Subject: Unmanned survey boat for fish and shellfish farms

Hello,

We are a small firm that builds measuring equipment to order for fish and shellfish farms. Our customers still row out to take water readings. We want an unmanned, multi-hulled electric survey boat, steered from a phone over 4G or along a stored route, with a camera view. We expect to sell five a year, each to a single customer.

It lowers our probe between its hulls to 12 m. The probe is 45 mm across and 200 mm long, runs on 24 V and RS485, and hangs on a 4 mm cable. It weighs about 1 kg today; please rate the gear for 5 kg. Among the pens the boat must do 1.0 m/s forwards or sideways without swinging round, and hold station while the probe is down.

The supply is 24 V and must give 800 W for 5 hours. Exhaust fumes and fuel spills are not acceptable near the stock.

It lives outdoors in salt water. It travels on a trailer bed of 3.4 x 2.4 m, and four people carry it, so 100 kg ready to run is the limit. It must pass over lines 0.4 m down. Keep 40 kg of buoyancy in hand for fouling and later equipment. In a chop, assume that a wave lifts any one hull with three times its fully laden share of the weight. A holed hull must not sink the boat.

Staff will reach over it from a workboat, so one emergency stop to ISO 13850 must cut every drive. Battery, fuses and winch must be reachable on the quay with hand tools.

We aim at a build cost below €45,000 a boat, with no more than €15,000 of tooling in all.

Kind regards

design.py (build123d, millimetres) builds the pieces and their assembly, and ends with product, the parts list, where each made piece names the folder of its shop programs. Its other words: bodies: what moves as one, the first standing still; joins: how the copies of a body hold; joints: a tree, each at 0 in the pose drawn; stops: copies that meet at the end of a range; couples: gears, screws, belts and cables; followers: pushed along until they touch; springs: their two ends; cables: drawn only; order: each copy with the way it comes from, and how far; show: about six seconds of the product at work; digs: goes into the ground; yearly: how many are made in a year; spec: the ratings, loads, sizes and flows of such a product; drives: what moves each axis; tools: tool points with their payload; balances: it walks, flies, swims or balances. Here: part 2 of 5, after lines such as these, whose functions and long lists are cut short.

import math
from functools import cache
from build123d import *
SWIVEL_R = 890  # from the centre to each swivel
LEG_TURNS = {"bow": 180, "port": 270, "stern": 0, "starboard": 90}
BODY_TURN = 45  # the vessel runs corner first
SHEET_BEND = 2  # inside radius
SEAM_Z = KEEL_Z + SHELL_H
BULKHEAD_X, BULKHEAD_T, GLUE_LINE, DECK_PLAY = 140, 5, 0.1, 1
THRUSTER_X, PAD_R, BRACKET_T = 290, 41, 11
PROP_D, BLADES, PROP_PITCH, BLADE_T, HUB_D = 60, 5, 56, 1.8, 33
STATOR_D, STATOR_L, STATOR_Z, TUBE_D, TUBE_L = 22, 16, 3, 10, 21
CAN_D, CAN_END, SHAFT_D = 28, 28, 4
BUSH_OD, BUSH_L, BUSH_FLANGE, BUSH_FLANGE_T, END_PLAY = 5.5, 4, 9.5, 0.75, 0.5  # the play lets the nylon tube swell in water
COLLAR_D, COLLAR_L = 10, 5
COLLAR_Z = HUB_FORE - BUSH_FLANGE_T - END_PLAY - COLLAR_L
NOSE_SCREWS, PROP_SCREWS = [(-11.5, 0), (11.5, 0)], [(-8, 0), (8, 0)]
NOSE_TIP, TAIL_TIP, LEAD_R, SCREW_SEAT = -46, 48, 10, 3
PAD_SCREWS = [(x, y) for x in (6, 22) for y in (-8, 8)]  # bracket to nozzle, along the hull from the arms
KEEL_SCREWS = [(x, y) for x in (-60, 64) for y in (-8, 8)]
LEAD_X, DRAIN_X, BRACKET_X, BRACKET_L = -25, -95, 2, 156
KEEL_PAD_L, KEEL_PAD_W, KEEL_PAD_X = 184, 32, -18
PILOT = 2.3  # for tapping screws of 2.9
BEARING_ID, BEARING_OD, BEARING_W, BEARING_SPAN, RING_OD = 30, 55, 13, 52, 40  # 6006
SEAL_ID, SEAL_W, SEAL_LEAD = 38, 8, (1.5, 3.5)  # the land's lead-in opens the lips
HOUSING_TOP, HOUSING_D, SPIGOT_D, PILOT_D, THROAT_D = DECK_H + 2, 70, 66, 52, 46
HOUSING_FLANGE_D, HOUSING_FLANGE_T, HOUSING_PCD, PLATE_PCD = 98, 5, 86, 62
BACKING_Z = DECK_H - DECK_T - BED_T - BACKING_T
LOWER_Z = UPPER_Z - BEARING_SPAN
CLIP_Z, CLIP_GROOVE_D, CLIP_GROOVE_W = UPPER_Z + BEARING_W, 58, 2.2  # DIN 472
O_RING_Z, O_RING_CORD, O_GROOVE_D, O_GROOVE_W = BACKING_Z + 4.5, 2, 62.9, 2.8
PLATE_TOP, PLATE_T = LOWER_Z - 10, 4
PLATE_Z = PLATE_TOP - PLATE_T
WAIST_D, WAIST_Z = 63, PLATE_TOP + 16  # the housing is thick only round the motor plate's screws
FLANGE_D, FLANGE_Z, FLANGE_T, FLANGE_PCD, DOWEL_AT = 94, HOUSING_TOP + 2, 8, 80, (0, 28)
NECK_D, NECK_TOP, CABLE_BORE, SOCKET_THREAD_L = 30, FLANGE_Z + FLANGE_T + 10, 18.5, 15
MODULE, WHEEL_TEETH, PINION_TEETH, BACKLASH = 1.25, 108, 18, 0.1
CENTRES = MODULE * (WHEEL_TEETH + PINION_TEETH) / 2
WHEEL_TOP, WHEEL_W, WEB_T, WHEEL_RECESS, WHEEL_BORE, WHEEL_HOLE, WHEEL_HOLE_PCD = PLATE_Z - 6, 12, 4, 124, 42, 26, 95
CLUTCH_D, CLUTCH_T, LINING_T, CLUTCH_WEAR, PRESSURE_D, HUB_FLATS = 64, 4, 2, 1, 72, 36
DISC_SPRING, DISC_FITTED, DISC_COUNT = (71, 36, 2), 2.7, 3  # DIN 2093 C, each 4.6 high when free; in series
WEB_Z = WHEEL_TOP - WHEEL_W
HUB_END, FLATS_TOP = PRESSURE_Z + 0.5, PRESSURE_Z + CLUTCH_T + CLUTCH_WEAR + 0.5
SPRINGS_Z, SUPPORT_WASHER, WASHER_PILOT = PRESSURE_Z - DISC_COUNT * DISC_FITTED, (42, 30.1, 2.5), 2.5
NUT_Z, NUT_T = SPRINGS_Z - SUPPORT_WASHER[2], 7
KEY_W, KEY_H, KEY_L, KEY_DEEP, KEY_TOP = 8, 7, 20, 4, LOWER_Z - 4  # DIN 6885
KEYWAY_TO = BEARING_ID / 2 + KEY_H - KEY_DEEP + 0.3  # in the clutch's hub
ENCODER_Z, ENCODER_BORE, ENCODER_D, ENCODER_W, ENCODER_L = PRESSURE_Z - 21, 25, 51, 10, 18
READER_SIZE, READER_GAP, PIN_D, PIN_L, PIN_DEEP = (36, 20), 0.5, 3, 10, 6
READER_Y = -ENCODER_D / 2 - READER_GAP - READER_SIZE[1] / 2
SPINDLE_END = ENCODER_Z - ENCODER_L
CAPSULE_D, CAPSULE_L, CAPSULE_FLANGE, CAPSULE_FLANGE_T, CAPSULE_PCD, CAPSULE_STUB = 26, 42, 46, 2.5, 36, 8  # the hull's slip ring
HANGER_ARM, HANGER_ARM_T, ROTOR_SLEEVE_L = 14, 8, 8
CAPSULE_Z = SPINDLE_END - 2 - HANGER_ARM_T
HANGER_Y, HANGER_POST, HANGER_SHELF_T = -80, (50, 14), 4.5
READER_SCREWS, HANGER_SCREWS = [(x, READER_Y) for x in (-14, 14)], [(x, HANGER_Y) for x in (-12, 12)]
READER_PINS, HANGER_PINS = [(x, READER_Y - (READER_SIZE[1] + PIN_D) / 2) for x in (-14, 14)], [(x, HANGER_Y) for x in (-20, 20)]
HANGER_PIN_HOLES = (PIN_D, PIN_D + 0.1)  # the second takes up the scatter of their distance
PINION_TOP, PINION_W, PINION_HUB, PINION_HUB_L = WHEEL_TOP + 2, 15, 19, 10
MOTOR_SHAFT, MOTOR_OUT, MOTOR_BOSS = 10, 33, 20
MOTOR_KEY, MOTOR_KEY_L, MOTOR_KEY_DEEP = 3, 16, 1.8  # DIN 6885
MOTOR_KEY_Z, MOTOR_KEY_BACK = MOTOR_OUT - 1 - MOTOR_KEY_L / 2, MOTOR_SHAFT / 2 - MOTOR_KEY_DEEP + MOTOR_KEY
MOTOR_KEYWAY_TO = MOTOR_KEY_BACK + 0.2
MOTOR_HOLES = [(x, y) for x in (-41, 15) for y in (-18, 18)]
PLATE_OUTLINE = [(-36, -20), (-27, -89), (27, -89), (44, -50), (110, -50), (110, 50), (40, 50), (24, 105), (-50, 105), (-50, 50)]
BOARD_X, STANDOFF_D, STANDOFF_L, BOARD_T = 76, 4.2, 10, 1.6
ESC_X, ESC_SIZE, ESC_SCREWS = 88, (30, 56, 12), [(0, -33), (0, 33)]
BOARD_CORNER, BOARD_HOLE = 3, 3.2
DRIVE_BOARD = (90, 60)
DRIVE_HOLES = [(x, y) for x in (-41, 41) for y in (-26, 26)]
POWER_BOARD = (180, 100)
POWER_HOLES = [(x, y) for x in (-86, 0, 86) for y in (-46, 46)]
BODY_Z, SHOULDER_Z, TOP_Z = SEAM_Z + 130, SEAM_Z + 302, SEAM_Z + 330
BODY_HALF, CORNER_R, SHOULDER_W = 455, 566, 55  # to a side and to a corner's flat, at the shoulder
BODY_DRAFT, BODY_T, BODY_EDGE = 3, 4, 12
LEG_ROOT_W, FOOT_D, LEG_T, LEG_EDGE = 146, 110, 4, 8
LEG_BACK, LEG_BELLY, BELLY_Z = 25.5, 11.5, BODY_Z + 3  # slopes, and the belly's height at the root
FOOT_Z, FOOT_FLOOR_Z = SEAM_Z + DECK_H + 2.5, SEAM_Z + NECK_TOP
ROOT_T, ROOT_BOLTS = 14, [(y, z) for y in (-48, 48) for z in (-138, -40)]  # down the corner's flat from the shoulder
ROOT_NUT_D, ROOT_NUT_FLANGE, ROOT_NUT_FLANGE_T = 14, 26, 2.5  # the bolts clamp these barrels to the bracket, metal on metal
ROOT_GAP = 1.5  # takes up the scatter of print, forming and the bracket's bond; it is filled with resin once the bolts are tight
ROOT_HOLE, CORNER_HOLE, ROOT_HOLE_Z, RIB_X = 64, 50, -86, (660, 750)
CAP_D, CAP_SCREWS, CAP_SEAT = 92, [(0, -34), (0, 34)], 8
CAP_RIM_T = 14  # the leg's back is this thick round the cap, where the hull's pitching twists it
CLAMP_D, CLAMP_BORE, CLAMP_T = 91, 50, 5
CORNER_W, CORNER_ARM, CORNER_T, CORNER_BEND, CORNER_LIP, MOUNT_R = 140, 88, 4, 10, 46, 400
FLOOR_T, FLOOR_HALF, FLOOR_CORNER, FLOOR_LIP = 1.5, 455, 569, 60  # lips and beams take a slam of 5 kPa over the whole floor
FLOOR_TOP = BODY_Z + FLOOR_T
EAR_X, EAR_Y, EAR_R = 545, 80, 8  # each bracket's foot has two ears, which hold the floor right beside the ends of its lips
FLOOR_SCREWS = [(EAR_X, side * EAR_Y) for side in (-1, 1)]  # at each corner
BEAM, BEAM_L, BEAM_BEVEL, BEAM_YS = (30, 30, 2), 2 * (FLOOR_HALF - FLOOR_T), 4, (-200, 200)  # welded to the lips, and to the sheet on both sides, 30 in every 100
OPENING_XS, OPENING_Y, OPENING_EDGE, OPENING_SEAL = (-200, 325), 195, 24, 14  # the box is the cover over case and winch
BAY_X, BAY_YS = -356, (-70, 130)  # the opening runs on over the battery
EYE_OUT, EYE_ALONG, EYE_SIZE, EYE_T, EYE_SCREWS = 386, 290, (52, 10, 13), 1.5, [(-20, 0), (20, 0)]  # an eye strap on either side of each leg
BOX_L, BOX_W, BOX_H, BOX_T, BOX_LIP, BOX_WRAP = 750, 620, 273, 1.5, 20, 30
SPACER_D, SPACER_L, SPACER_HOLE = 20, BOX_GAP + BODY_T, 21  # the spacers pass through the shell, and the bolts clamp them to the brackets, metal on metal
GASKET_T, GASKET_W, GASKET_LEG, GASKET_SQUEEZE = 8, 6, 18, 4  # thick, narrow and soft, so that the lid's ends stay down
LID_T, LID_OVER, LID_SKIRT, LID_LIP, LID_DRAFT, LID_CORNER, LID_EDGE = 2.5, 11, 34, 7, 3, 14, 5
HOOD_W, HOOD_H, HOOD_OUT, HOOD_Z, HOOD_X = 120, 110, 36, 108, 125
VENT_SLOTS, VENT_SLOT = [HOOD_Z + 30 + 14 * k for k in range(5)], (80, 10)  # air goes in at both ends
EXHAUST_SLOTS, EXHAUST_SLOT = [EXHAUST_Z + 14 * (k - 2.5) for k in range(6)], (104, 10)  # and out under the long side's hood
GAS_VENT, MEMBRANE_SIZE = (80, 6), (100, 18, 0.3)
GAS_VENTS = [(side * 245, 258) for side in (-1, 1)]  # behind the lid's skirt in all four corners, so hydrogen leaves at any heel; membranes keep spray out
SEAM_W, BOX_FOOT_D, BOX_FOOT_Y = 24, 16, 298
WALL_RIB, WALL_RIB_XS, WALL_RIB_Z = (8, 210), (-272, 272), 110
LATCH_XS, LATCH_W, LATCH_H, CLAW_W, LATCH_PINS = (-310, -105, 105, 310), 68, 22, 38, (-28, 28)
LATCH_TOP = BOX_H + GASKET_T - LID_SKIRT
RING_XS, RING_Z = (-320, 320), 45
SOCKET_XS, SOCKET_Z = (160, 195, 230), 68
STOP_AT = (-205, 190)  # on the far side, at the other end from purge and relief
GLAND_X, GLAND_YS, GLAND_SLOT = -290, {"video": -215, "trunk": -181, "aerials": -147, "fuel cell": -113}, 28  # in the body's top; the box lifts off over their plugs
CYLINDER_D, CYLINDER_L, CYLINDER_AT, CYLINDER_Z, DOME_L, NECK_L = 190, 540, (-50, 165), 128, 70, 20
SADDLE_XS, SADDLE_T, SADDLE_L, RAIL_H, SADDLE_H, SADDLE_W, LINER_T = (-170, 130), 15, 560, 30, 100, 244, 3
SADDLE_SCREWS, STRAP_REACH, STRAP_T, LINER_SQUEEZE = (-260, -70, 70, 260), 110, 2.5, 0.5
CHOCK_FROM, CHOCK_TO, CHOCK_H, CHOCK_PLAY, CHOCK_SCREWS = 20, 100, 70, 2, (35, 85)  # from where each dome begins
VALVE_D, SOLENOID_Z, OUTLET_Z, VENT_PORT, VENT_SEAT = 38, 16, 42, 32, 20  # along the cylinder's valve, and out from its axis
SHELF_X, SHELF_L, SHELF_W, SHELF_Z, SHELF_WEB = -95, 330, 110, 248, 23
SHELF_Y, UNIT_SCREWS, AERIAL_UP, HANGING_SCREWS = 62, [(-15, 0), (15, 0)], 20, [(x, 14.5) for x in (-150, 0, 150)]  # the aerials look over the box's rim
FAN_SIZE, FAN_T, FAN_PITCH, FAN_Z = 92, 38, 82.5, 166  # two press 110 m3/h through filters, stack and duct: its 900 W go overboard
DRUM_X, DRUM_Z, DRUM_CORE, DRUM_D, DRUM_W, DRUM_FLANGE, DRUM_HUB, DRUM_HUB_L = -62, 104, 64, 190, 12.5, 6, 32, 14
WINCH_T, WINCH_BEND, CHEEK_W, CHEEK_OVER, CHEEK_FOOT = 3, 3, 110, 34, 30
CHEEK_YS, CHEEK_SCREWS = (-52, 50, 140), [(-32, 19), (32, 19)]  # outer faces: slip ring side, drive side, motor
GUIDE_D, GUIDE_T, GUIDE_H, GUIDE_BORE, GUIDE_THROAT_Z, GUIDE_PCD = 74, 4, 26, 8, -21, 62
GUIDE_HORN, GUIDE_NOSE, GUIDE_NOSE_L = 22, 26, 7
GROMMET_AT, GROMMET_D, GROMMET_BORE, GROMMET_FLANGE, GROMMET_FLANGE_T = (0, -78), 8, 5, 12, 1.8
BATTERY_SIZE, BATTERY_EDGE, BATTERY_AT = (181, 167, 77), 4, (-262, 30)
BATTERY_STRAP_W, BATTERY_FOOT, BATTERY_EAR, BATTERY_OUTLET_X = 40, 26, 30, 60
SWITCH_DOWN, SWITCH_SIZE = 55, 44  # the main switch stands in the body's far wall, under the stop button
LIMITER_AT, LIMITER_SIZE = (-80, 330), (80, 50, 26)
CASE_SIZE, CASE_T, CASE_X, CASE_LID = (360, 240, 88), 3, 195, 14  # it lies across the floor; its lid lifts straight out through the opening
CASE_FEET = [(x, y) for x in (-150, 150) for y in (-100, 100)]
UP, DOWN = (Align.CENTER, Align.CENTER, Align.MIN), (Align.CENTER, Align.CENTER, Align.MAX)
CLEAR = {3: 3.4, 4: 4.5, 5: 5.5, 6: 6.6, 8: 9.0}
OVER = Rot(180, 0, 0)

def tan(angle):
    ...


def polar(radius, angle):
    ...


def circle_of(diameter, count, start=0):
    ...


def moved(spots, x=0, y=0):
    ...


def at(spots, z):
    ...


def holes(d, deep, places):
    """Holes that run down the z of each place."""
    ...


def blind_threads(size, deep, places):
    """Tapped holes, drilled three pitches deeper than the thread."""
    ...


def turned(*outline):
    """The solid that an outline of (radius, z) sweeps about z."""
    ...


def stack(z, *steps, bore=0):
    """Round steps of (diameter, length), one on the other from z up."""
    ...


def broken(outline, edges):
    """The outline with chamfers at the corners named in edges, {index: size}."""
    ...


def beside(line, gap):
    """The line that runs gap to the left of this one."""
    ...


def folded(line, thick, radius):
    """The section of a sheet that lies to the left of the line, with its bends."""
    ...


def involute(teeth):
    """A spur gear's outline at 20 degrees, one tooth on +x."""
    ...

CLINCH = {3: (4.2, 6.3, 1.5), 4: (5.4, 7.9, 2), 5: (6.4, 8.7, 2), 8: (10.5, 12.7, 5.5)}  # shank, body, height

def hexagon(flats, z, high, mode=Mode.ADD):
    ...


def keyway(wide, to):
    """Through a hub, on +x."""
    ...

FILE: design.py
@cache
def make_propeller():
    """Five right-handed blades on a hub that fits over the rotor, with its tail cone."""
    with BuildPart() as blade:
        for r, chord in ((HUB_D / 2 - 2.5, 15), (23, 22), (PROP_D / 2, 15)):
            with BuildSketch(Plane.YZ.offset(r)):
                with Locations((0, 14)):
                    SlotOverall(chord, BLADE_T, rotation=math.degrees(math.atan(PROP_PITCH / (2 * math.pi * r))))
        loft()
        Cylinder(PROP_D / 2, 4 * CAN_END, mode=Mode.INTERSECT)
    with BuildPart() as propeller:
        with BuildSketch(Plane.XZ):
            with BuildLine():
                Polyline((3, TAIL_TIP), (0, TAIL_TIP), (0, 1), (HUB_D / 2, 1), (HUB_D / 2, CAN_END - 2))
                TangentArc((HUB_D / 2, CAN_END - 2), (3, TAIL_TIP), tangent=(0, 1))
            make_face()
        revolve(axis=Axis.Z)
        with PolarLocations(0, BLADES):
            add(blade.part)
        holes(CAN_D + 0.3, CAN_END, [Pos(0, 0, CAN_END)])
        holes(CLEAR[3], 4, at(PROP_SCREWS, CAN_END + 4))
        holes(6, 20, [place * OVER for place in at(PROP_SCREWS, CAN_END + 4)])
    return propeller.part


@cache
def make_thruster_bracket():
    """Lies under the keel, its top at z = 0. Its screws are blind and the lead has its gland, so it needs no seal."""
    with BuildPart() as bracket:
        with BuildSketch():
            with Locations((BRACKET_X, 0)):
                SlotOverall(BRACKET_L, KEEL_PAD_W)
        extrude(amount=-BRACKET_T)
        fillet(bracket.edges().group_by(Axis.Z)[0], 2)
        for d, spots in ((CLEAR[4], KEEL_SCREWS), (3.2, PAD_SCREWS), (6, [(LEAD_X, 0)])):
            holes(d, BRACKET_T, at(spots, 0))
        holes(6, BRACKET_T - SCREW_SEAT, at(PAD_SCREWS, 0))
    return bracket.part


@cache
def make_thruster_stator():
    """Nine wound arms, potted."""
    with BuildPart() as stator:
        add(stack(STATOR_Z, (TUBE_D + 3, STATOR_L)))
        with Locations((0, 0, STATOR_Z + STATOR_L / 2)):
            with PolarLocations(8.3, 9):
                Box(3, 4.4, STATOR_L + 3)  # windings
                Box(6, 1.8, STATOR_L)
            with PolarLocations(STATOR_D / 2 - 0.3, 9):
                Box(1.4, 5.6, STATOR_L)  # pole shoes
        add(stack(0, (STATOR_D, TUBE_L), bore=TUBE_D + 0.05), mode=Mode.INTERSECT)
    return stator.part


@cache
def make_thruster_rotor():
    """Can, twelve magnets, end bell and shaft."""
    seat, shaft, bell = TUBE_L + BUSH_FLANGE_T, SHAFT_D / 2 - 0.02, CAN_END - 5
    with BuildPart() as rotor:
        add(turned((0, COLLAR_Z - 1), (shaft, COLLAR_Z - 1), (shaft, seat), (4, seat), (4, bell), (CAN_D / 2 - 1.2, bell), (CAN_D / 2 - 1.2, 1), (CAN_D / 2, 1), (CAN_D / 2, CAN_END), (0, CAN_END)))
        with Locations((0, 0, STATOR_Z + STATOR_L / 2)):
            with PolarLocations(STATOR_D / 2 + 1.2, 12):
                Box(1.7, 4.6, STATOR_L)
        holes(3, 5, at(PROP_SCREWS, CAN_END))
    return rotor.part


@cache
def make_thruster_bush():
    return stack(-BUSH_L + BUSH_FLANGE_T, (BUSH_OD, BUSH_L - BUSH_FLANGE_T), (BUSH_FLANGE, BUSH_FLANGE_T), bore=SHAFT_D + 0.04)


@cache
def make_shaft_collar():
    with BuildPart() as collar:
        add(stack(0, (COLLAR_D, COLLAR_L), bore=SHAFT_D))
        holes(3, COLLAR_D / 2, [Pos(COLLAR_D / 2, 0, COLLAR_L / 2) * Rot(0, 90, 0)])
    return collar.part


# ---- Swivel. The spindle is fast to the leg and holds the wheel by a slip clutch; housing, motor and pinion turn with the hull.

BOARD_ON_PLATE = Pos(BOARD_X, 0, 0) * Rot(0, 0, 90)
PLATE_SCREWS = circle_of(PLATE_PCD, 4, 45)
MOTOR_SCREWS = moved(MOTOR_HOLES, 0, CENTRES)
PLATE_STANDOFFS = [(BOARD_X - y, x) for x, y in DRIVE_HOLES]
PINION_SCREW = Pos(MOTOR_KEY_BACK + 4, 0, -PINION_W - PINION_HUB_L / 2) * Rot(0, 90, 0)  # on the key
CAPSULE_SCREWS, WHEEL_HOLES = circle_of(CAPSULE_PCD, 3, 90), circle_of(WHEEL_HOLE_PCD, 8)


def housing_outside():
    """From the top down."""
    under = BACKING_Z - HOUSING_FLANGE_T
    line = [(BEARING_OD / 2, HOUSING_TOP), (SPIGOT_D / 2 - 0.03, HOUSING_TOP), (SPIGOT_D / 2 - 0.03, BACKING_Z), (HOUSING_FLANGE_D / 2, BACKING_Z), (HOUSING_FLANGE_D / 2, under), (HOUSING_D / 2, under)]
    line += [(HOUSING_D / 2, PLATE_TOP), (PILOT_D / 2 - 0.02, PLATE_TOP), (PILOT_D / 2 - 0.02, PLATE_Z), (THROAT_D / 2, PLATE_Z)]
    return broken(line, {1: 1, 3: 0.5, 4: 0.5, 6: 0.5, 8: 0.5})


def housing_inside():
    """From the top down: one bore for both seals and both bearings."""
    return [(BEARING_OD / 2 + 0.7, HOUSING_TOP), (BEARING_OD / 2, HOUSING_TOP - 1.2), (BEARING_OD / 2, LOWER_Z), (THROAT_D / 2, LOWER_Z), (THROAT_D / 2, PLATE_Z)]


@cache
def make_bearing_housing():
    with BuildPart() as housing:
        add(turned(*housing_inside(), *housing_outside()[-2:0:-1]))
        add(stack(WAIST_Z, (HOUSING_FLANGE_D, BACKING_Z - HOUSING_FLANGE_T - 2 - WAIST_Z), bore=WAIST_D), mode=Mode.SUBTRACT)
        add(stack(CLIP_Z, (CLIP_GROOVE_D, CLIP_GROOVE_W)), mode=Mode.SUBTRACT)
        add(stack(O_RING_Z - O_GROOVE_W / 2, (HOUSING_D, O_GROOVE_W), bore=O_GROOVE_D), mode=Mode.SUBTRACT)
        holes(CLEAR[5], HOUSING_FLANGE_T, at(circle_of(HOUSING_PCD, 6), BACKING_Z))
        blind_threads(4, 10, [place * OVER for place in at(PLATE_SCREWS, PLATE_TOP)])
    return housing.part


def spindle_outside(stock=0):
    """From the lower end up: encoder seat, M30 x 1.5, seats of clutch and bearings, seal land, flange, neck. The stock is for grinding."""
    end, seat, land, top = SPINDLE_END, BEARING_ID / 2 + 0.005 + stock, SEAL_ID / 2 + stock, FLANGE_Z + FLANGE_T
    line = [(CABLE_BORE / 2, end), (ENCODER_BORE / 2 - 0.01, end), (ENCODER_BORE / 2 - 0.01, ENCODER_Z), (BEARING_ID / 2 - 0.01, ENCODER_Z), (BEARING_ID / 2 - 0.01, LOWER_Z - 1), (seat, LOWER_Z - 0.5)]
    line += [(seat, CLIP_Z), (land - SEAL_LEAD[0], CLIP_Z), (land, CLIP_Z + SEAL_LEAD[1]), (land, FLANGE_Z)]
    line += [(FLANGE_D / 2, FLANGE_Z), (FLANGE_D / 2, top), (NECK_D / 2, top), (NECK_D / 2, NECK_TOP), (CABLE_BORE / 2, NECK_TOP)]
    return broken(line, {1: 0.5, 3: 1, 10: 0.5, 11: 0.5, 13: 0.8})


@cache
def make_spindle():
    with BuildPart() as spindle:
        add(turned(*spindle_outside()))
        holes(20, SOCKET_THREAD_L, [Pos(0, 0, NECK_TOP)])  # M20 x 1.5 for the socket
        with BuildSketch(Plane.YZ.offset(BEARING_ID / 2 - KEY_DEEP)):
            with Locations((0, KEY_TOP - KEY_L / 2)):
                SlotOverall(KEY_L, KEY_W, rotation=90)
        extrude(amount=KEY_H, mode=Mode.SUBTRACT)
        holes(6, FLANGE_T, at(circle_of(FLANGE_PCD, 6), FLANGE_Z + FLANGE_T))
        holes(5, FLANGE_T, at([DOWEL_AT], FLANGE_Z + FLANGE_T))
    return spindle.part


INNER_SPACER, OUTER_SPACER = (36, BEARING_ID + 0.2, BEARING_SPAN - BEARING_W), (BEARING_OD - 0.2, 49, BEARING_SPAN - BEARING_W - 0.1)  # outside, bore, length


@cache
def make_inner_spacer():
    outside, bore, length = INNER_SPACER
    return stack(0, (outside, length), bore=bore)


@cache
def make_outer_spacer():
    outside, bore, length = OUTER_SPACER
    return stack(0, (outside, length), bore=bore)


def wheel_outline():
    """z = 0 on the upper side of its teeth."""
    tip, web = MODULE * (WHEEL_TEETH + 2) / 2 + 0.02, WEB_T - WHEEL_W
    return broken([(WHEEL_RECESS / 2, 0), (WHEEL_RECESS / 2, web), (WHEEL_BORE / 2, web), (WHEEL_BORE / 2, -WHEEL_W), (tip, -WHEEL_W), (tip, 0)], {2: 0.5})


@cache
def make_swivel_wheel():
    """Its web is gripped between the clutch's linings."""
    with BuildPart() as wheel:
        add(turned(*wheel_outline()))
        holes(WHEEL_HOLE, WHEEL_W, at(WHEEL_HOLES, 0))  # they drain the recess
        extrude(involute(WHEEL_TEETH), amount=50, both=True, mode=Mode.INTERSECT)
    return wheel.part


def hub_outline():
    """From the lower bearing's inner ring down: flange, then the seat of linings, wheel and pressure plate."""
    bore, seat, face, end = BEARING_ID / 2, WHEEL_BORE / 2 - 0.04, WEB_Z + WEB_T + LINING_T, HUB_END
    line = [(bore, LOWER_Z), (RING_OD / 2, LOWER_Z), (RING_OD / 2, LOWER_Z - 1), (THROAT_D / 2 - 1, LOWER_Z - 3), (THROAT_D / 2 - 1, face + CLUTCH_T), (CLUTCH_D / 2, face + CLUTCH_T)]
    return broken(line + [(CLUTCH_D / 2, face), (seat, face), (seat, end), (bore, end)], {0: 0.5, 8: 0.5})


@cache
def make_clutch_hub():
    with BuildPart() as hub:
        add(turned(*hub_outline()))
        keyway(KEY_W, KEYWAY_TO)
        with Locations(*[(0, side * (HUB_FLATS + WHEEL_BORE) / 2, FLATS_TOP) for side in (-1, 1)]):
            Box(WHEEL_BORE, WHEEL_BORE, FLATS_TOP - HUB_END, align=DOWN, mode=Mode.SUBTRACT)
    return hub.part


@cache
def make_pressure_plate():
    """It slides on the hub's two flats, so a slipping wheel can't turn springs or nut."""
    with BuildPart() as plate:
        with BuildSketch(mode=Mode.PRIVATE) as bore:
            Circle(WHEEL_BORE / 2 + 0.15)
            Rectangle(PRESSURE_D, HUB_FLATS + 0.3, mode=Mode.INTERSECT)
        with BuildSketch():
            Circle(PRESSURE_D / 2)
            add(bore.sketch, mode=Mode.SUBTRACT)
        extrude(amount=CLUTCH_T)
    return plate.part


SPRING_SLEEVE = (DISC_SPRING[1] - 0.4, BEARING_ID + 0.2, HUB_END - SPRINGS_Z - WASHER_PILOT)  # outside, bore, length


@cache
def make_spring_sleeve():
    """It guides the first two disc springs. The nut is tightened solid against it, so the clutch needs no setting."""
    outside, bore, length = SPRING_SLEEVE
    return stack(0, (outside, length), bore=bore)


@cache
def make_support_washer():
    """Its pilot centres the last disc spring, which stands beyond the sleeve until the stack is pressed."""
    outside, bore, thick = SUPPORT_WASHER
    return stack(0, (outside, thick), (SPRING_SLEEVE[0], WASHER_PILOT), bore=bore)


@cache
def make_disc_spring():
    """As fitted, its inner edge down."""
    outside, bore, thick = DISC_SPRING
    return turned((bore / 2, 0), (bore / 2 + 0.5, 0), (outside / 2, DISC_FITTED - thick), (outside / 2, DISC_FITTED), (outside / 2 - 0.5, DISC_FITTED), (bore / 2, thick))


@cache
def make_pinion():
    with BuildPart() as pinion:
        extrude(involute(PINION_TEETH), amount=PINION_W, dir=(0, 0, -1))
        add(stack(-PINION_W - PINION_HUB_L, (PINION_HUB, PINION_HUB_L)))
        add(turned((0, 0), (MOTOR_SHAFT / 2 + 0.5, 0), (MOTOR_SHAFT / 2, -0.5), (MOTOR_SHAFT / 2, -50), (0, -50)), mode=Mode.SUBTRACT)
        keyway(MOTOR_KEY, MOTOR_KEYWAY_TO)
        holes(4, 10, [PINION_SCREW])
    return pinion.part


@cache
def make_motor_plate():
    with BuildPart() as plate:
        with BuildSketch() as outline:
            Polygon(*PLATE_OUTLINE, align=None)
            fillet(outline.vertices(), 6)
        extrude(amount=PLATE_T)
        for d, spots in ((PILOT_D, [(0, 0)]), (MOTOR_BOSS + 0.05, [(0, CENTRES)]), (CLEAR[4], PLATE_SCREWS), (CLEAR[5], MOTOR_SCREWS), (STANDOFF_D, PLATE_STANDOFFS), (PIN_D, HANGER_PINS)):
            holes(d, PLATE_T, at(spots, PLATE_T))
        for size, spots in ((4, HANGER_SCREWS), (3, moved(ESC_SCREWS, ESC_X))):  # tapped
            holes(size, PLATE_T, at(spots, PLATE_T))
    return plate.part


@cache
def make_encoder_hanger():
    """Reaches from the motor plate round under the wheel, and on to the slip ring. z = 0 on the reader."""
    seat, top, back, front = CAPSULE_Z - ENCODER_Z, PLATE_Z - ENCODER_Z, HANGER_Y - HANGER_POST[1] / 2, READER_Y + 5
    with BuildPart() as hanger:
        with BuildSketch():
            with Locations((0, (HANGER_Y + front) / 2)):
                RectangleRounded(READER_SIZE[0] + 2, front - HANGER_Y, 4)
        extrude(amount=HANGER_SHELF_T)
        with BuildSketch():
            with Locations((0, HANGER_Y)):
                RectangleRounded(*HANGER_POST, 4)
        extrude(amount=top)
        with Locations(*READER_SCREWS, *READER_PINS):
            Cylinder(3.6, 11, align=UP)
        holes(CLEAR[4], top, at(HANGER_SCREWS, top))
        holes(PILOT, 11, at(READER_SCREWS, 11))
        for d, place in zip(HANGER_PIN_HOLES, at(HANGER_PINS, top)):
            holes(d, PIN_DEEP + 2, [place])
        holes(PIN_D, PIN_DEEP + 2, [place * OVER for place in at(READER_PINS, 0)])
        with BuildSketch(Plane.YZ):
            Polygon((back, 0), (back, seat), (0, seat), (0, seat + HANGER_ARM_T), (back + 24, seat + HANGER_ARM_T), (back + 12, 0), align=None)
        extrude(amount=HANGER_ARM / 2, both=True)
        add(stack(seat, (CAPSULE_FLANGE, HANGER_ARM_T)))
        holes(CABLE_BORE + 2, HANGER_ARM_T, [Pos(0, 0, seat + HANGER_ARM_T)])
        holes(PILOT, HANGER_ARM_T, at(CAPSULE_SCREWS, seat + HANGER_ARM_T))
    return hanger.part


@cache
def make_hull_slip_ring():
    """It hangs from its flange at z = 0."""
    with BuildPart() as capsule:
        add(stack(-CAPSULE_L, (CAPSULE_D, CAPSULE_L - CAPSULE_FLANGE_T), (CAPSULE_FLANGE, CAPSULE_FLANGE_T)))
        holes(CAPSULE_STUB + 0.1, CAPSULE_L - 6, [Pos()])
        holes(3.2, CAPSULE_FLANGE_T, at(CAPSULE_SCREWS, 0))
    return capsule.part


@cache
def make_hull_slip_rotor():
    top = SPINDLE_END + ROTOR_SLEEVE_L - CAPSULE_Z
    return turned(*broken([(0, 7 - CAPSULE_L), (CAPSULE_STUB / 2, 7 - CAPSULE_L), (CAPSULE_STUB / 2, top), (0, top)], {2: 0.5}))


@cache
def make_encoder_reader():
    with BuildPart() as reader:
        with Locations((0, READER_Y, 0)):
            Box(*READER_SIZE, ENCODER_W, align=DOWN)
        fillet(reader.edges().filter_by(Axis.Z), 1.5)
        holes(CLEAR[3], ENCODER_W, at(READER_SCREWS, 0))
    return reader.part


RING_SCREW = Pos(-ENCODER_BORE / 2 - 5 + 0.01, 0, -ENCODER_W - 4) * Rot(0, -90, 0)


@cache
def make_encoder_ring():
    with BuildPart() as ring:
        add(stack(-ENCODER_L, (ENCODER_BORE + 11, ENCODER_L - ENCODER_W), (ENCODER_D, ENCODER_W), bore=ENCODER_BORE))
        holes(4, 8, [RING_SCREW * Pos(0, 0, 1)])
    return ring.part


@cache
def make_bearing_inner():
    return stack(0, (RING_OD, BEARING_W), bore=BEARING_ID)


@cache
def make_bearing_outer():
    """With its balls and seals."""
    a, b, c = RING_OD / 2 + 0.05, 23.5, BEARING_OD / 2
    return turned(*broken([(a, 0.5), (b, 0.5), (b, 0), (c, 0), (c, BEARING_W), (b, BEARING_W), (b, BEARING_W - 0.5), (a, BEARING_W - 0.5)], {3: 1, 4: 1}))


@cache
def make_lip_seal():
    """Its closed back lies at z = 0. Two are fitted, open side up and packed with grease, so that the sea presses their lips on."""
    r, out = SEAL_ID / 2, BEARING_OD / 2
    return turned((out - 0.6, 0), (out, -0.8), (out, -SEAL_W), (out - 2.5, -SEAL_W), (out - 2.5, -2.2), (r + 2.4, -2.2), (r + 2.6, -7.4), (r + 1.6, -7.4), (r, -5.8), (r + 1.4, -1.8), (r, -0.7), (r, -0.3), (r + 1.6, 0))


@cache
def make_circlip():
    with BuildPart() as clip:
        with BuildSketch():
            Circle(CLIP_GROOVE_D / 2)
            with Locations((0.8, 0)):
                Circle(25, mode=Mode.SUBTRACT)
            with Locations(polar(24.5, 22), polar(24.5, -22)):
                Circle(3.2)
                Circle(1.25, mode=Mode.SUBTRACT)
            with Locations((BEARING_OD / 2, 0)):
                Rectangle(20, 13, mode=Mode.SUBTRACT)
        extrude(amount=2)
    return clip.part


@cache
def make_o_ring():
    with BuildPart() as ring:
        Torus((O_GROOVE_D + O_RING_CORD) / 2, O_RING_CORD / 2)
    return ring.part


@cache
def make_spindle_nut():
    with BuildPart() as nut:
        add(turned((BEARING_ID / 2, 0), (19, 0), (22.5, -2), (22.5, -NUT_T), (BEARING_ID / 2, -NUT_T)))
        with PolarLocations(22.5, 4):
            Box(4, 5, 2 * NUT_T, mode=Mode.SUBTRACT)
    return nut.part


@cache
def make_hull_socket():
    with BuildPart() as socket:
        add(stack(-12, (20, 12), (18, 14)))
        hexagon(24, 0, 4)
    return socket.part


PLUG_Z, PLUG_OUT = 26, 30


@cache
def make_hull_plug():
    """Angled: its cable leaves toward -x."""
    with BuildPart() as plug:
        add(stack(5, (23, 12), (18, PLUG_Z - 8)))
        with Locations(Pos(0, 0, PLUG_Z) * Rot(0, -90, 0)):
            add(stack(0, (15, PLUG_OUT - 10), (11, 10)))
        holes(18, 14, [OVER])
    return plug.part


@cache
def make_speed_controller():
    with BuildPart() as unit:
        Box(*ESC_SIZE, align=UP)
        Box(10, ESC_SIZE[1] + 20, 2, align=UP)
        holes(CLEAR[3], 2, at(ESC_SCREWS, 2))
    return unit.part


def bare_board(size, spots):
    with BuildPart() as board:
        with BuildSketch():
            RectangleRounded(*size, BOARD_CORNER)
        extrude(amount=BOARD_T)
        holes(BOARD_HOLE, BOARD_T, at(spots, BOARD_T))
    return board.part


@cache
def make_drive_board():
    return bare_board(DRIVE_BOARD, DRIVE_HOLES)


@cache
def make_power_board():
    return bare_board(POWER_BOARD, POWER_HOLES)


# ---- Body and legs. A leg runs out along x from the vessel's centre.

ROOT = Pos(CORNER_R, 0, SHOULDER_Z) * Rot(0, -BODY_DRAFT, 0)  # the corner's flat: x out of it, z up along it
TO_ROOT = Rot(0, -90, 0)  # z inward
CORNER_TURNS = [turn - BODY_TURN for turn in LEG_TURNS.values()]


def body_line(reach, bottom):
    """The body's outside, from its rim over the shoulder to the middle of its top."""
    return [(reach + (SHOULDER_Z - bottom) * tan(BODY_DRAFT), bottom), (reach, SHOULDER_Z), (reach - SHOULDER_W, TOP_Z), (0, TOP_Z)]


def body_form(inset, bottom):
    """The body as a solid, inset from its outside, down to bottom; z = 0 on its rim."""
    sides, corners = (moved(beside(body_line(reach, BODY_Z + bottom - 10), inset)[:3], 0, -BODY_Z) for reach in (BODY_HALF, CORNER_R))
    with BuildPart() as form:
        for (half, z), (corner, _) in zip(sides, corners):
            with BuildSketch(Plane.XY.offset(z)):
                Rectangle(2 * half, 2 * half)
                Rectangle(2 * corner, 2 * corner, rotation=45, mode=Mode.INTERSECT)
        loft(ruled=True)
        fillet([e for e in form.edges() if e.center().Z > bottom], BODY_EDGE - inset)
        split(bisect_by=Plane.XY.offset(bottom))
    return form.part


def mounts():
    return [polar(MOUNT_R, turn) for turn in CORNER_TURNS]


def at_corners(spots):
    return [Pos(0, 0, -BODY_Z) * Rot(0, 0, turn) * ROOT * Pos(0, y, z) * TO_ROOT * OVER for turn in CORNER_TURNS for y, z in spots]


BODY_GLANDS = [(GLAND_X, y) for y in GLAND_YS.values()]
BODY_HOLES = [(ROOT_NUT_D + 0.5, at_corners(ROOT_BOLTS)), (25, at_corners([(0, ROOT_HOLE_Z)])), (SPACER_HOLE, at(mounts(), TOP_Z - BODY_Z)), (16.5, at(BODY_GLANDS, TOP_Z - BODY_Z))]
ON_SIDE = Pos(STOP_AT[0], BODY_HALF, SHOULDER_Z - BODY_Z) * Rot(BODY_DRAFT, 0, 0) * Pos(0, 0, -SWITCH_DOWN) * Rot(-90, 0, 0)  # the main switch; z outward
ON_TOP = [Rot(0, 0, turn) * Pos(side * EYE_ALONG, EYE_OUT, TOP_Z - BODY_Z) for turn in (0, 90, 180, 270) for side in (-1, 1)]  # the eye straps
BODY_HOLES += [(22.5, [ON_SIDE]), (CLEAR[4], [eye * place for eye in ON_TOP for place in at(EYE_SCREWS, 0)])]


def opening(out=0):
    """The service opening in the body's top, or an outline so far outside it."""
    with BuildSketch() as plan:
        with Locations((sum(OPENING_XS) / 2, 0)):
            Rectangle(OPENING_XS[1] - OPENING_XS[0], 2 * OPENING_Y)
        with Locations((BAY_X / 2, sum(BAY_YS) / 2)):
            Rectangle(-BAY_X, BAY_YS[1] - BAY_YS[0])
        fillet(plan.vertices(), OPENING_EDGE)
        if out:
            offset(amount=out)
    return plan.sketch


def round_glands(wide):
    """A slot round the row of glands in the body's top."""
    first, *_, last = GLAND_YS.values()
    with BuildSketch() as plan:
        with Locations((GLAND_X, (first + last) / 2)):
            SlotCenterToCenter(last - first, wide, rotation=90)
    return plan.sketch


@cache
def make_body_shell():
    with BuildPart() as shell:
        add(body_form(0, 0))
        add(body_form(BODY_T, -5), mode=Mode.SUBTRACT)
        for d, places in BODY_HOLES:
            holes(d, 2 * BODY_T, places)
        extrude(Pos(0, 0, TOP_Z - BODY_Z) * opening(), amount=2 * BODY_T, both=True, mode=Mode.SUBTRACT)
    return shell.part


@cache
def make_eye_strap():
    long, wide, high = EYE_SIZE
    with BuildPart() as strap:
        with BuildSketch():
            SlotOverall(long, wide)
        extrude(amount=EYE_T)
        Cylinder(high, wide, rotation=(90, 0, 0))
        Cylinder(high - EYE_T, wide, rotation=(90, 0, 0), mode=Mode.SUBTRACT)
        split(bisect_by=Plane.XY)
        holes(CLEAR[4], EYE_T, at(EYE_SCREWS, EYE_T))
    return strap.part


def leg_back(x):
    return SHOULDER_Z - (x - CORNER_R) * tan(LEG_BACK)


def leg_form(inset):
    """The leg as a solid, inset from its outside; it runs on past the root."""
    start, end, foot = CORNER_R - 20, SWIVEL_R + FOOT_D, FOOT_D / 2 - inset
    taper = math.degrees(math.atan((LEG_ROOT_W - FOOT_D) / 2 / (SWIVEL_R - CORNER_R)))
    x, y = polar(foot, 90 - taper)
    wide = y + (SWIVEL_R + x - start - 10) * tan(taper)
    back = beside([(end, leg_back(end)), (start, leg_back(start))], inset)
    belly = beside([(u, BELLY_Z - (u - CORNER_R) * tan(LEG_BELLY)) for u in (start, end)], inset)
    with BuildPart() as form:
        with BuildSketch(Plane.XY.offset(FOOT_Z - 20)):
            with BuildLine():
                Polyline((SWIVEL_R + x, y), (start + 10, wide), (start + 10, -wide), (SWIVEL_R + x, -y))
                ThreePointArc((SWIVEL_R + x, -y), (SWIVEL_R + foot, 0), (SWIVEL_R + x, y))
            make_face()
        extrude(amount=TOP_Z - FOOT_Z + 20, dir=(0, 0, 1))
        with BuildSketch(Plane.XZ):
            Polygon(*belly, *back, align=None)
        extrude(amount=LEG_ROOT_W, both=True, mode=Mode.INTERSECT)
        top = max(form.faces().filter_by(GeomType.PLANE), key=lambda f: f.normal_at().Z)
        fillet([e for e in top.edges() if e.center().X > CORNER_R], LEG_EDGE - inset)
    return form.part


def root_holes():
    for d, spots in ((ROOT_NUT_D, ROOT_BOLTS), (ROOT_HOLE, [(0, ROOT_HOLE_Z)])):
        holes(d, ROOT_GAP + ROOT_T + 1, [ROOT * Pos(0, y, z) * TO_ROOT for y, z in spots])


@cache
def make_leg():
    """Hollow, with a root flange, two ring ribs, a rim round the cap and a floor in the foot."""
    foot, root = Pos(SWIVEL_R, 0, 0), Plane(ROOT * Rot(0, 90, 0))
    back = Plane(foot * Pos(0, 0, leg_back(SWIVEL_R)) * Rot(0, LEG_BACK, 0))
    with BuildPart() as cap_rim:
        with Locations(foot * Pos(0, 0, FOOT_Z)):
            Cylinder(FOOT_D / 2, TOP_Z - FOOT_Z, align=UP)
        split(bisect_by=back.offset(-CAP_RIM_T))
    with BuildPart() as room:
        add(leg_form(LEG_T))
        split(bisect_by=root.offset(ROOT_GAP + ROOT_T))
        split(bisect_by=Plane.XY.offset(FOOT_FLOOR_Z))
        for x in RIB_X:
            with BuildSketch(Plane.YZ.offset(x)):
                with Locations((0, (leg_back(x) + BELLY_Z - (x - CORNER_R) * tan(LEG_BELLY)) / 2)):
                    Rectangle(2 * LEG_ROOT_W, 2 * LEG_ROOT_W)
                    RectangleRounded(FOOT_D - 16, leg_back(x) - BELLY_Z + (x - CORNER_R) * tan(LEG_BELLY) - 36, 20, mode=Mode.SUBTRACT)
            extrude(amount=LEG_T, mode=Mode.SUBTRACT)
        add(cap_rim.part, mode=Mode.SUBTRACT)
    with BuildPart() as leg:
        add(leg_form(0))
        split(bisect_by=root.offset(ROOT_GAP))
        split(bisect_by=Plane.XY.offset(FOOT_Z + 4))
        with Locations(foot * Pos(0, 0, FOOT_Z)):
            Cylinder(FOOT_D / 2 - 0.5, FOOT_FLOOR_Z - FOOT_Z + 5, align=UP)
        add(room.part, mode=Mode.SUBTRACT)
        holes(CAP_D, 100, [foot * Pos(0, 0, FOOT_FLOOR_Z) * OVER])
        seat = SEAM_Z + FLANGE_Z + FLANGE_T
        holes(FLANGE_D + 1, 30, [foot * Pos(0, 0, seat)])  # its skirt shelters the seal
        for d, spots in ((NECK_D + 0.4, [(0, 0)]), (CLEAR[6], circle_of(FLANGE_PCD, 6)), (5.3, [DOWEL_AT])):
            holes(d, FOOT_FLOOR_Z - seat, [foot * place for place in at(spots, FOOT_FLOOR_Z)])
        holes(CLEAR[4], 4, [foot * place for place in at(CAP_SCREWS, FOOT_FLOOR_Z)])
        holes(4, 2 * LEG_T, [foot * Pos(0, FOOT_D / 2 + 1, FOOT_FLOOR_Z + 2) * Rot(-90, 0, 0)])  # drains the foot
        root_holes()
    return leg.part


@cache
def make_root_bedding():
    """The resin between root and shell, faired flush, so that the leg runs into the body without a gap."""
    root = Plane(ROOT * Rot(0, 90, 0))
    with BuildPart() as bedding:
        add(leg_form(0))
        split(bisect_by=root.offset(GLUE_LINE / 2))
        split(bisect_by=root.offset(ROOT_GAP), keep=Keep.BOTTOM)
        root_holes()
    return bedding.part


def insert_outline():
    """From the barrel's end to the back of the flange; z = 0 on the body's outside."""
    seat, r = -ROOT_GAP - ROOT_T, ROOT_NUT_D / 2 + 0.04
    back = seat - ROOT_NUT_FLANGE_T
    return broken([(4, BODY_T), (r, BODY_T), (r, seat), (ROOT_NUT_FLANGE / 2, seat), (ROOT_NUT_FLANGE / 2, back), (4, back)], {1: 0.3})


@cache
def make_leg_insert():
    """A knurled M8 sleeve nut, drawn in from inside the leg: its flange bears behind the root, its barrel reaches through the shell."""
    return turned(*insert_outline())

@cache
def make_foot_cap():
    """Closes the foot flush over the bolts and the plug; its two posts stand on the clamp ring."""
    back = Plane(Pos(0, 0, leg_back(SWIVEL_R) - FOOT_FLOOR_Z - CLAMP_T) * Rot(0, LEG_BACK, 0))
    with BuildPart() as cap:
        Cylinder(CAP_D / 2 - 0.3, 100, align=UP)
        split(bisect_by=back.offset(-3))
        with Locations(*CAP_SCREWS):
            Cylinder(6.5, 100, align=UP)
        split(bisect_by=back, keep=Keep.BOTTOM)
        holes(CLEAR[4], CAP_SEAT, at(CAP_SCREWS, CAP_SEAT))
        holes(7.6, 100, [place * OVER for place in at(CAP_SCREWS, CAP_SEAT)])
    return cap.part


@cache
def make_clamp_ring():
    with BuildPart() as ring:
        with BuildSketch():
            Circle(CLAMP_D / 2)
            Circle(CLAMP_BORE / 2, mode=Mode.SUBTRACT)
        extrude(amount=CLAMP_T)
        holes(CLEAR[6], CLAMP_T, at(circle_of(FLANGE_PCD, 6), CLAMP_T))
        holes(4, CLAMP_T, at(CAP_SCREWS, CLAMP_T))
    return ring.part


@cache
def make_corner_bracket():
    """Bonded into a corner of the body: it takes the leg's bolts, carries the box and holds the floor."""
    low, shoulder, top, _ = beside(body_line(CORNER_R, BODY_Z), BODY_T)
    heel = (low[0] - (FLOOR_TOP - low[1]) * tan(BODY_DRAFT), FLOOR_TOP)
    line = [(heel[0] - CORNER_LIP, FLOOR_TOP), heel, shoulder, top, (MOUNT_R - 22, top[1])]
    face = ROOT * Pos(-BODY_T - CORNER_T, 0, 0)
    with BuildPart() as bracket:
        extrude(Plane.XZ * folded(line, CORNER_T, CORNER_BEND), amount=CORNER_W / 2, both=True)
        with Locations(*[ROOT * Pos(0, side * (CORNER_ARM + CORNER_W) / 2, -19) for side in (-1, 1)]):
            Box(2 * MOUNT_R, CORNER_W, 100, align=UP, mode=Mode.SUBTRACT)  # the arm passes under the narrow shoulder
        with BuildSketch(Plane.XY.offset(TOP_Z)):  # and narrows toward the box's bolt
            Polygon((top[0] - 15, CORNER_ARM / 2), (line[-1][0], 22), (line[-1][0], CORNER_ARM / 2), align=None)
            mirror(about=Plane.XZ)
        extrude(amount=20, both=True, mode=Mode.SUBTRACT)
        with BuildSketch(Plane.XY.offset(FLOOR_TOP)):  # the ears
            with Locations((EAR_X + EAR_R, 0)):
                RectangleRounded(EAR_X + EAR_R - line[0][0], 2 * (EAR_Y + EAR_R), EAR_R, align=(Align.MAX, Align.CENTER))
        extrude(amount=CORNER_T)
        fillet([bracket.edges().filter_by(Axis.Z).sort_by_distance((EAR_X + EAR_R, side * CORNER_W / 2, FLOOR_TOP))[0] for side in (-1, 1)], CORNER_T / 2)
        holes(CLEAR[8], CORNER_T, [face * Pos(0, y, z) * TO_ROOT for y, z in ROOT_BOLTS])
        holes(CORNER_HOLE, CORNER_T, [face * Pos(0, 0, ROOT_HOLE_Z) * TO_ROOT])
        holes(CLINCH[8][0], 20, [Pos(MOUNT_R, 0, TOP_Z)])
        holes(CLINCH[5][0], CORNER_T, at(FLOOR_SCREWS, FLOOR_TOP + CORNER_T))
    return bracket.part


def floor_screws():
    return [(Rot(0, 0, turn) * Pos(x, y, 0)).position for turn in CORNER_TURNS for x, y in FLOOR_SCREWS]


BATTERY_SCREWS = [(BATTERY_AT[0], BATTERY_AT[1] + side * (BATTERY_SIZE[1] / 2 + BATTERY_FOOT / 2 + 3)) for side in (-1, 1)]
WINCH_SCREWS = [(DRUM_X + x, y + way * reach) for y, way in zip(CHEEK_YS, (1, -1, -1)) for x, reach in CHEEK_SCREWS]
GUIDE_SCREWS = circle_of(GUIDE_PCD, 3, 90)


@cache
def make_floor():
    """Its open corners drain what the probe's line brings up."""
    flat = FLOOR_HALF - FLOOR_T - SHEET_BEND
    lip = folded([(flat - 10, 0), (FLOOR_HALF, 0), (FLOOR_HALF, FLOOR_LIP)], FLOOR_T, SHEET_BEND)
    with BuildPart() as floor:
        with BuildSketch():
            Rectangle(2 * flat, 2 * flat)
            Rectangle(2 * FLOOR_CORNER, 2 * FLOOR_CORNER, rotation=45, mode=Mode.INTERSECT)
        extrude(amount=FLOOR_T)
        for turn in (0, 90, 180, 270):
            extrude(Rot(0, 0, turn) * (Plane.XZ * lip), amount=FLOOR_CORNER * math.sqrt(2) - flat - 10, both=True)
        screws = [(p.X, p.Y) for p in floor_screws()] + WINCH_SCREWS + GUIDE_SCREWS + BATTERY_SCREWS + [(CASE_X - y, x) for x, y in CASE_FEET]
        for d, spots in ((CLEAR[5], screws), (CLEAR[3], moved(UNIT_SCREWS, *LIMITER_AT)), (GUIDE_NOSE + 0.5, [(0, 0)]), (GROMMET_D, [GROMMET_AT])):
            holes(d, FLOOR_T, at(spots, FLOOR_T))
    return floor.part


@cache
def make_floor_beam():
    wide, high, wall = BEAM
    with BuildPart() as beam:
        with BuildSketch(Plane.YZ):
            Rectangle(wide, high)
            Rectangle(wide - 2 * wall, high - 2 * wall, mode=Mode.SUBTRACT)
        extrude(amount=BEAM_L / 2, both=True)
        for side in (-1, 1):  # its ends clear the lips' bends
            split(bisect_by=Plane((side * BEAM_L / 2, 0, high / 2), z_dir=(-side, 0, tan(BEAM_BEVEL))))
    return beam.part


# ---- Box, z = 0 under its floor. On a wall, x runs along it, y up and z out of it.

NEAR_WALL = Pos(0, -BOX_W / 2, 0) * Rot(90, 0, 0)
FAR_WALL = Rot(0, 0, 180) * NEAR_WALL
END_WALLS = [Rot(0, 0, turn) * Pos(0, -BOX_L / 2, 0) * Rot(90, 0, 0) for turn in (-90, 90)]
BEND_OUT = SHEET_BEND + BOX_T
LATCH_PIN_Z = LATCH_TOP - LATCH_H / 2 - 4
PURGE_AT, CAMERA_GLAND = (-295, 120), (290, 90)  # on the far wall
RELIEF_AT = (-CYLINDER_AT[0] - CYLINDER_L / 2 - NECK_L - SOLENOID_Z, BOX_T + CYLINDER_Z)
SHELF_NUTS = moved(HANGING_SCREWS, SHELF_X, -BOX_W / 2)
DOMES = [Pos(*CYLINDER_AT, 0) * Rot(0, 0, turn) * Pos(CYLINDER_L / 2 - DOME_L, 0, 0) for turn in (180, 0)]
TUB_SCREWS = [(x, y) for x in SADDLE_XS for y in SADDLE_SCREWS] + [tuple((dome * Pos(x, 0, 0)).position)[:2] for dome in DOMES for x in CHOCK_SCREWS]
FAN_SCREWS = [(x * FAN_PITCH / 2, FAN_Z + y * FAN_PITCH / 2) for x in (-1, 1) for y in (-1, 1)]


def slots(size, places):
    long, wide = size
    with Locations(*places):
        Box(long - wide, wide, BOX_T, align=DOWN, mode=Mode.SUBTRACT)
    holes(wide, BOX_T, [place * Pos(side * (long - wide) / 2, 0, 0) for place in places for side in (-1, 1)])


@cache
def make_box_tub():
    """Floor and both long walls."""
    y, x = BOX_W / 2, BOX_L / 2 - BEND_OUT - 0.5
    line = [(BOX_LIP - y, BOX_H), (-y, BOX_H), (-y, 0), (y, 0), (y, BOX_H), (y - BOX_LIP, BOX_H)]
    with BuildPart() as tub:
        extrude(Plane.YZ * folded(line, BOX_T, SHEET_BEND), amount=x, both=True)
        with BuildSketch(Plane.XY.offset(BOX_H)):  # mitres
            for u, v in ((1, 1), (-1, 1), (-1, -1), (1, -1)):
                Polygon((u * x, v * (y - BEND_OUT - 1)), (u * (x - BOX_LIP), v * (y - BEND_OUT - 1 - BOX_LIP)), (u * x, v * (y - 2 * BOX_LIP)), align=None)
        extrude(amount=BEND_OUT, both=True, mode=Mode.SUBTRACT)
        slots(EXHAUST_SLOT, [NEAR_WALL * Pos(HOOD_X, z, 0) for z in EXHAUST_SLOTS])
        for wall in (NEAR_WALL, FAR_WALL):
            holes(4.1, BOX_T, [wall * Pos(u + pin, LATCH_PIN_Z, 0) for u in LATCH_XS for pin in LATCH_PINS])
            holes(CLEAR[6], BOX_T, [wall * Pos(u, RING_Z, 0) for u in RING_XS])
        holes(16.3, BOX_T, [NEAR_WALL * Pos(u, SOCKET_Z, 0) for u in SOCKET_XS] + [FAR_WALL * Pos(*spot, 0) for spot in (PURGE_AT, CAMERA_GLAND, RELIEF_AT)])
        holes(22.3, BOX_T, [FAR_WALL * Pos(-STOP_AT[0], STOP_AT[1], 0)])  # IEC 60947-5-1
        extrude(round_glands(GLAND_SLOT), amount=BOX_T, mode=Mode.SUBTRACT)
        holes(CLINCH[3][0], BOX_T, at(SHELF_NUTS, BOX_H))
        holes(CLEAR[8], BOX_T, at(mounts(), BOX_T))
        holes(CLEAR[5], BOX_T, at(TUB_SCREWS, BOX_T))
    return tub.part


@cache
def make_box_end():
    """Its flanges wrap round the tub's walls and floor; the open bend reliefs at its foot drain the box."""
    x = BOX_W / 2 + BOX_T
    across = folded([(x, -BOX_WRAP), (x, 0), (-x, 0), (-x, -BOX_WRAP)], BOX_T, SHEET_BEND)
    upright = folded([(BOX_H, -BOX_LIP), (BOX_H, 0), (-BOX_T, 0), (-BOX_T, -BOX_WRAP)], BOX_T, SHEET_BEND)
    with BuildPart() as end:
        extrude(Pos(0, SHEET_BEND + 1, 0) * (Plane.XZ * across), amount=BOX_H - BEND_OUT - SHEET_BEND - 2, dir=(0, 1, 0))
        extrude(Plane.YZ * upright, amount=x - BEND_OUT - 1, both=True)
        with BuildSketch(Plane.XZ.offset(-BOX_H)):  # mitres
            for u in (-1, 1):
                Polygon((u * (x - BEND_OUT - 1), -BEND_OUT - 0.5), (u * (x - BEND_OUT - 1), -2 * BOX_LIP), (u * (x - BEND_OUT - 1 - BOX_LIP), -BEND_OUT - 0.5 - BOX_LIP), align=None)
        extrude(amount=BOX_T, both=True, mode=Mode.SUBTRACT)
        slots(VENT_SLOT, [Pos(0, z, 0) for z in VENT_SLOTS])
        slots(GAS_VENT, at(GAS_VENTS, 0))
        holes(5, BOX_T, [Pos(0, FAN_Z - FAN_SIZE / 2 + 4, 0)])  # what the filter catches runs back out
        holes(CLINCH[4][0], BOX_T, at(FAN_SCREWS, 0))
    return end.part


@cache
def make_vent_hood():
    """Open below; its edges stand on the wall."""
    x, top = HOOD_W / 2, HOOD_H - BEND_OUT - 1
    with BuildPart() as hood:
        extrude(Plane.XZ * folded([(x, 0), (x, HOOD_OUT), (-x, HOOD_OUT), (-x, 0)], BOX_T, SHEET_BEND), amount=top, dir=(0, 1, 0))
        extrude(Plane.YZ * folded([(HOOD_H, 0), (HOOD_H, HOOD_OUT), (top - 10, HOOD_OUT)], BOX_T, SHEET_BEND), amount=x - BEND_OUT - 1, both=True)
    return hood.part


@cache
def make_wall_stiffener():
    with BuildPart() as strip:
        with BuildSketch():
            with Locations((0, LATCH_TOP / 2)):
                RectangleRounded(SEAM_W, LATCH_TOP - 10, 2)
        extrude(amount=WINCH_T)
    return strip.part


@cache
def make_wall_rib():
    with BuildPart() as rib:
        with BuildSketch():
            RectangleRounded(*WALL_RIB, 2)
        extrude(amount=WINCH_T)
    return rib.part


@cache
def make_vent_membrane():
    long, wide, thick = MEMBRANE_SIZE
    with BuildPart() as membrane:
        with BuildSketch():
            RectangleRounded(long, wide, 4)
        extrude(amount=-thick)
    return membrane.part


def lid_form(wall, bottom):
    """The room under the lid; with wall, its outside."""
    with BuildPart() as form:
        for z in (bottom, wall):
            grow = LID_OVER - LID_T + wall - z * tan(LID_DRAFT)
            with BuildSketch(Plane.XY.offset(z)):
                RectangleRounded(BOX_L + 2 * grow, BOX_W + 2 * grow, LID_CORNER + grow - LID_OVER)
        loft(ruled=True)
        fillet(form.edges().group_by(Axis.Z)[-1], LID_EDGE + wall)
    return form.part


@cache
def make_lid():
    """Plastic, so that the aerials under it see the sky."""
    out = LID_OVER + LID_LIP
    with BuildPart() as lid:
        add(lid_form(LID_T, -LID_SKIRT))
        with BuildSketch(Plane.XY.offset(-LID_SKIRT)):
            RectangleRounded(BOX_L + 2 * out, BOX_W + 2 * out, LID_CORNER + LID_LIP)
        extrude(amount=LID_T)
        add(lid_form(0, -LID_SKIRT - 1), mode=Mode.SUBTRACT)
    return lid.part


def gasket_length(wall, long, deep):
    """An angle of foam in the lid, over one wall: one leg lies on the box's lip, the other centres the lid. Drawn unsqueezed."""
    with BuildPart() as gasket:
        add(lid_form(0, -GASKET_LEG))
        with BuildSketch(Plane.XY.offset(-GASKET_T - GASKET_SQUEEZE)):
            RectangleRounded(BOX_L, BOX_W + 2 * BOX_T, BEND_OUT)
        extrude(amount=-GASKET_LEG, mode=Mode.SUBTRACT)
        Box(BOX_L - 2 * (BEND_OUT + GASKET_W), BOX_W - 2 * (BEND_OUT + GASKET_W), 2 * GASKET_LEG, mode=Mode.SUBTRACT)
        with Locations(wall):
            Box(long, 4 * GASKET_LEG, 2 * deep, mode=Mode.INTERSECT)
    return gasket.part


@cache
def make_lid_gasket():
    return gasket_length(NEAR_WALL, BOX_L - 2 * LID_CORNER, GASKET_LEG)


@cache
def make_lid_end_gasket():
    """It runs round both corners, and butts against the long ones."""
    return gasket_length(END_WALLS[0], BOX_L, LID_CORNER)


LATCH_PIVOT = Pos(0, -LATCH_H, LID_OVER + LID_LIP - 1.5) * Rot(0, 90, 0)  # under the lid's lip, so that the gasket's push can't open it


@cache
def make_latch_base():
    """The lid's lip lies at y = 0."""
    ear = LATCH_PIVOT.position.Z + 4
    with BuildPart() as base:
        with BuildSketch():
            with Locations((0, LATCH_PIN_Z - LATCH_TOP)):
                RectangleRounded(LATCH_W, LATCH_H, 3)
        extrude(amount=2)
        with Locations(*[(side * (CLAW_W / 2 + 1.2), -LATCH_H, 0) for side in (-1, 1)]):
            Box(2, 8, ear, align=UP)
        holes(3.1, LATCH_W, [LATCH_PIVOT * Pos(0, 0, LATCH_W / 2)])
        holes(4.1, 2, at([(x, LATCH_PIN_Z - LATCH_TOP) for x in LATCH_PINS], 2))
    return base.part


@cache
def make_latch_claw():
    out, over = LID_OVER + LID_LIP, LID_T + 0.2
    line = [(-LATCH_H - 3, out - 4), (3 - LATCH_H, out - 4), (8 - LATCH_H, out + 0.5), (over, out + 0.5), (over, out - 4), (over + 1.5, out - 4), (over + 4, out + 2), (-LATCH_H - 3, out + 2)]
    with BuildPart() as claw:
        with BuildSketch(Plane.YZ):
            Polygon(*line, align=None)
        extrude(amount=CLAW_W / 2, both=True)
        with Locations(LATCH_PIVOT):
            Cylinder(1.5, CLAW_W + 4.4)
    return claw.part


@cache
def make_lashing_ring():
    with BuildPart() as ring:
        add(stack(-12, (6, 12), (22, 2), (12, 9)))
        with Locations((0, -17, 6.5)):
            Torus(18, 2.5)
    return ring.part
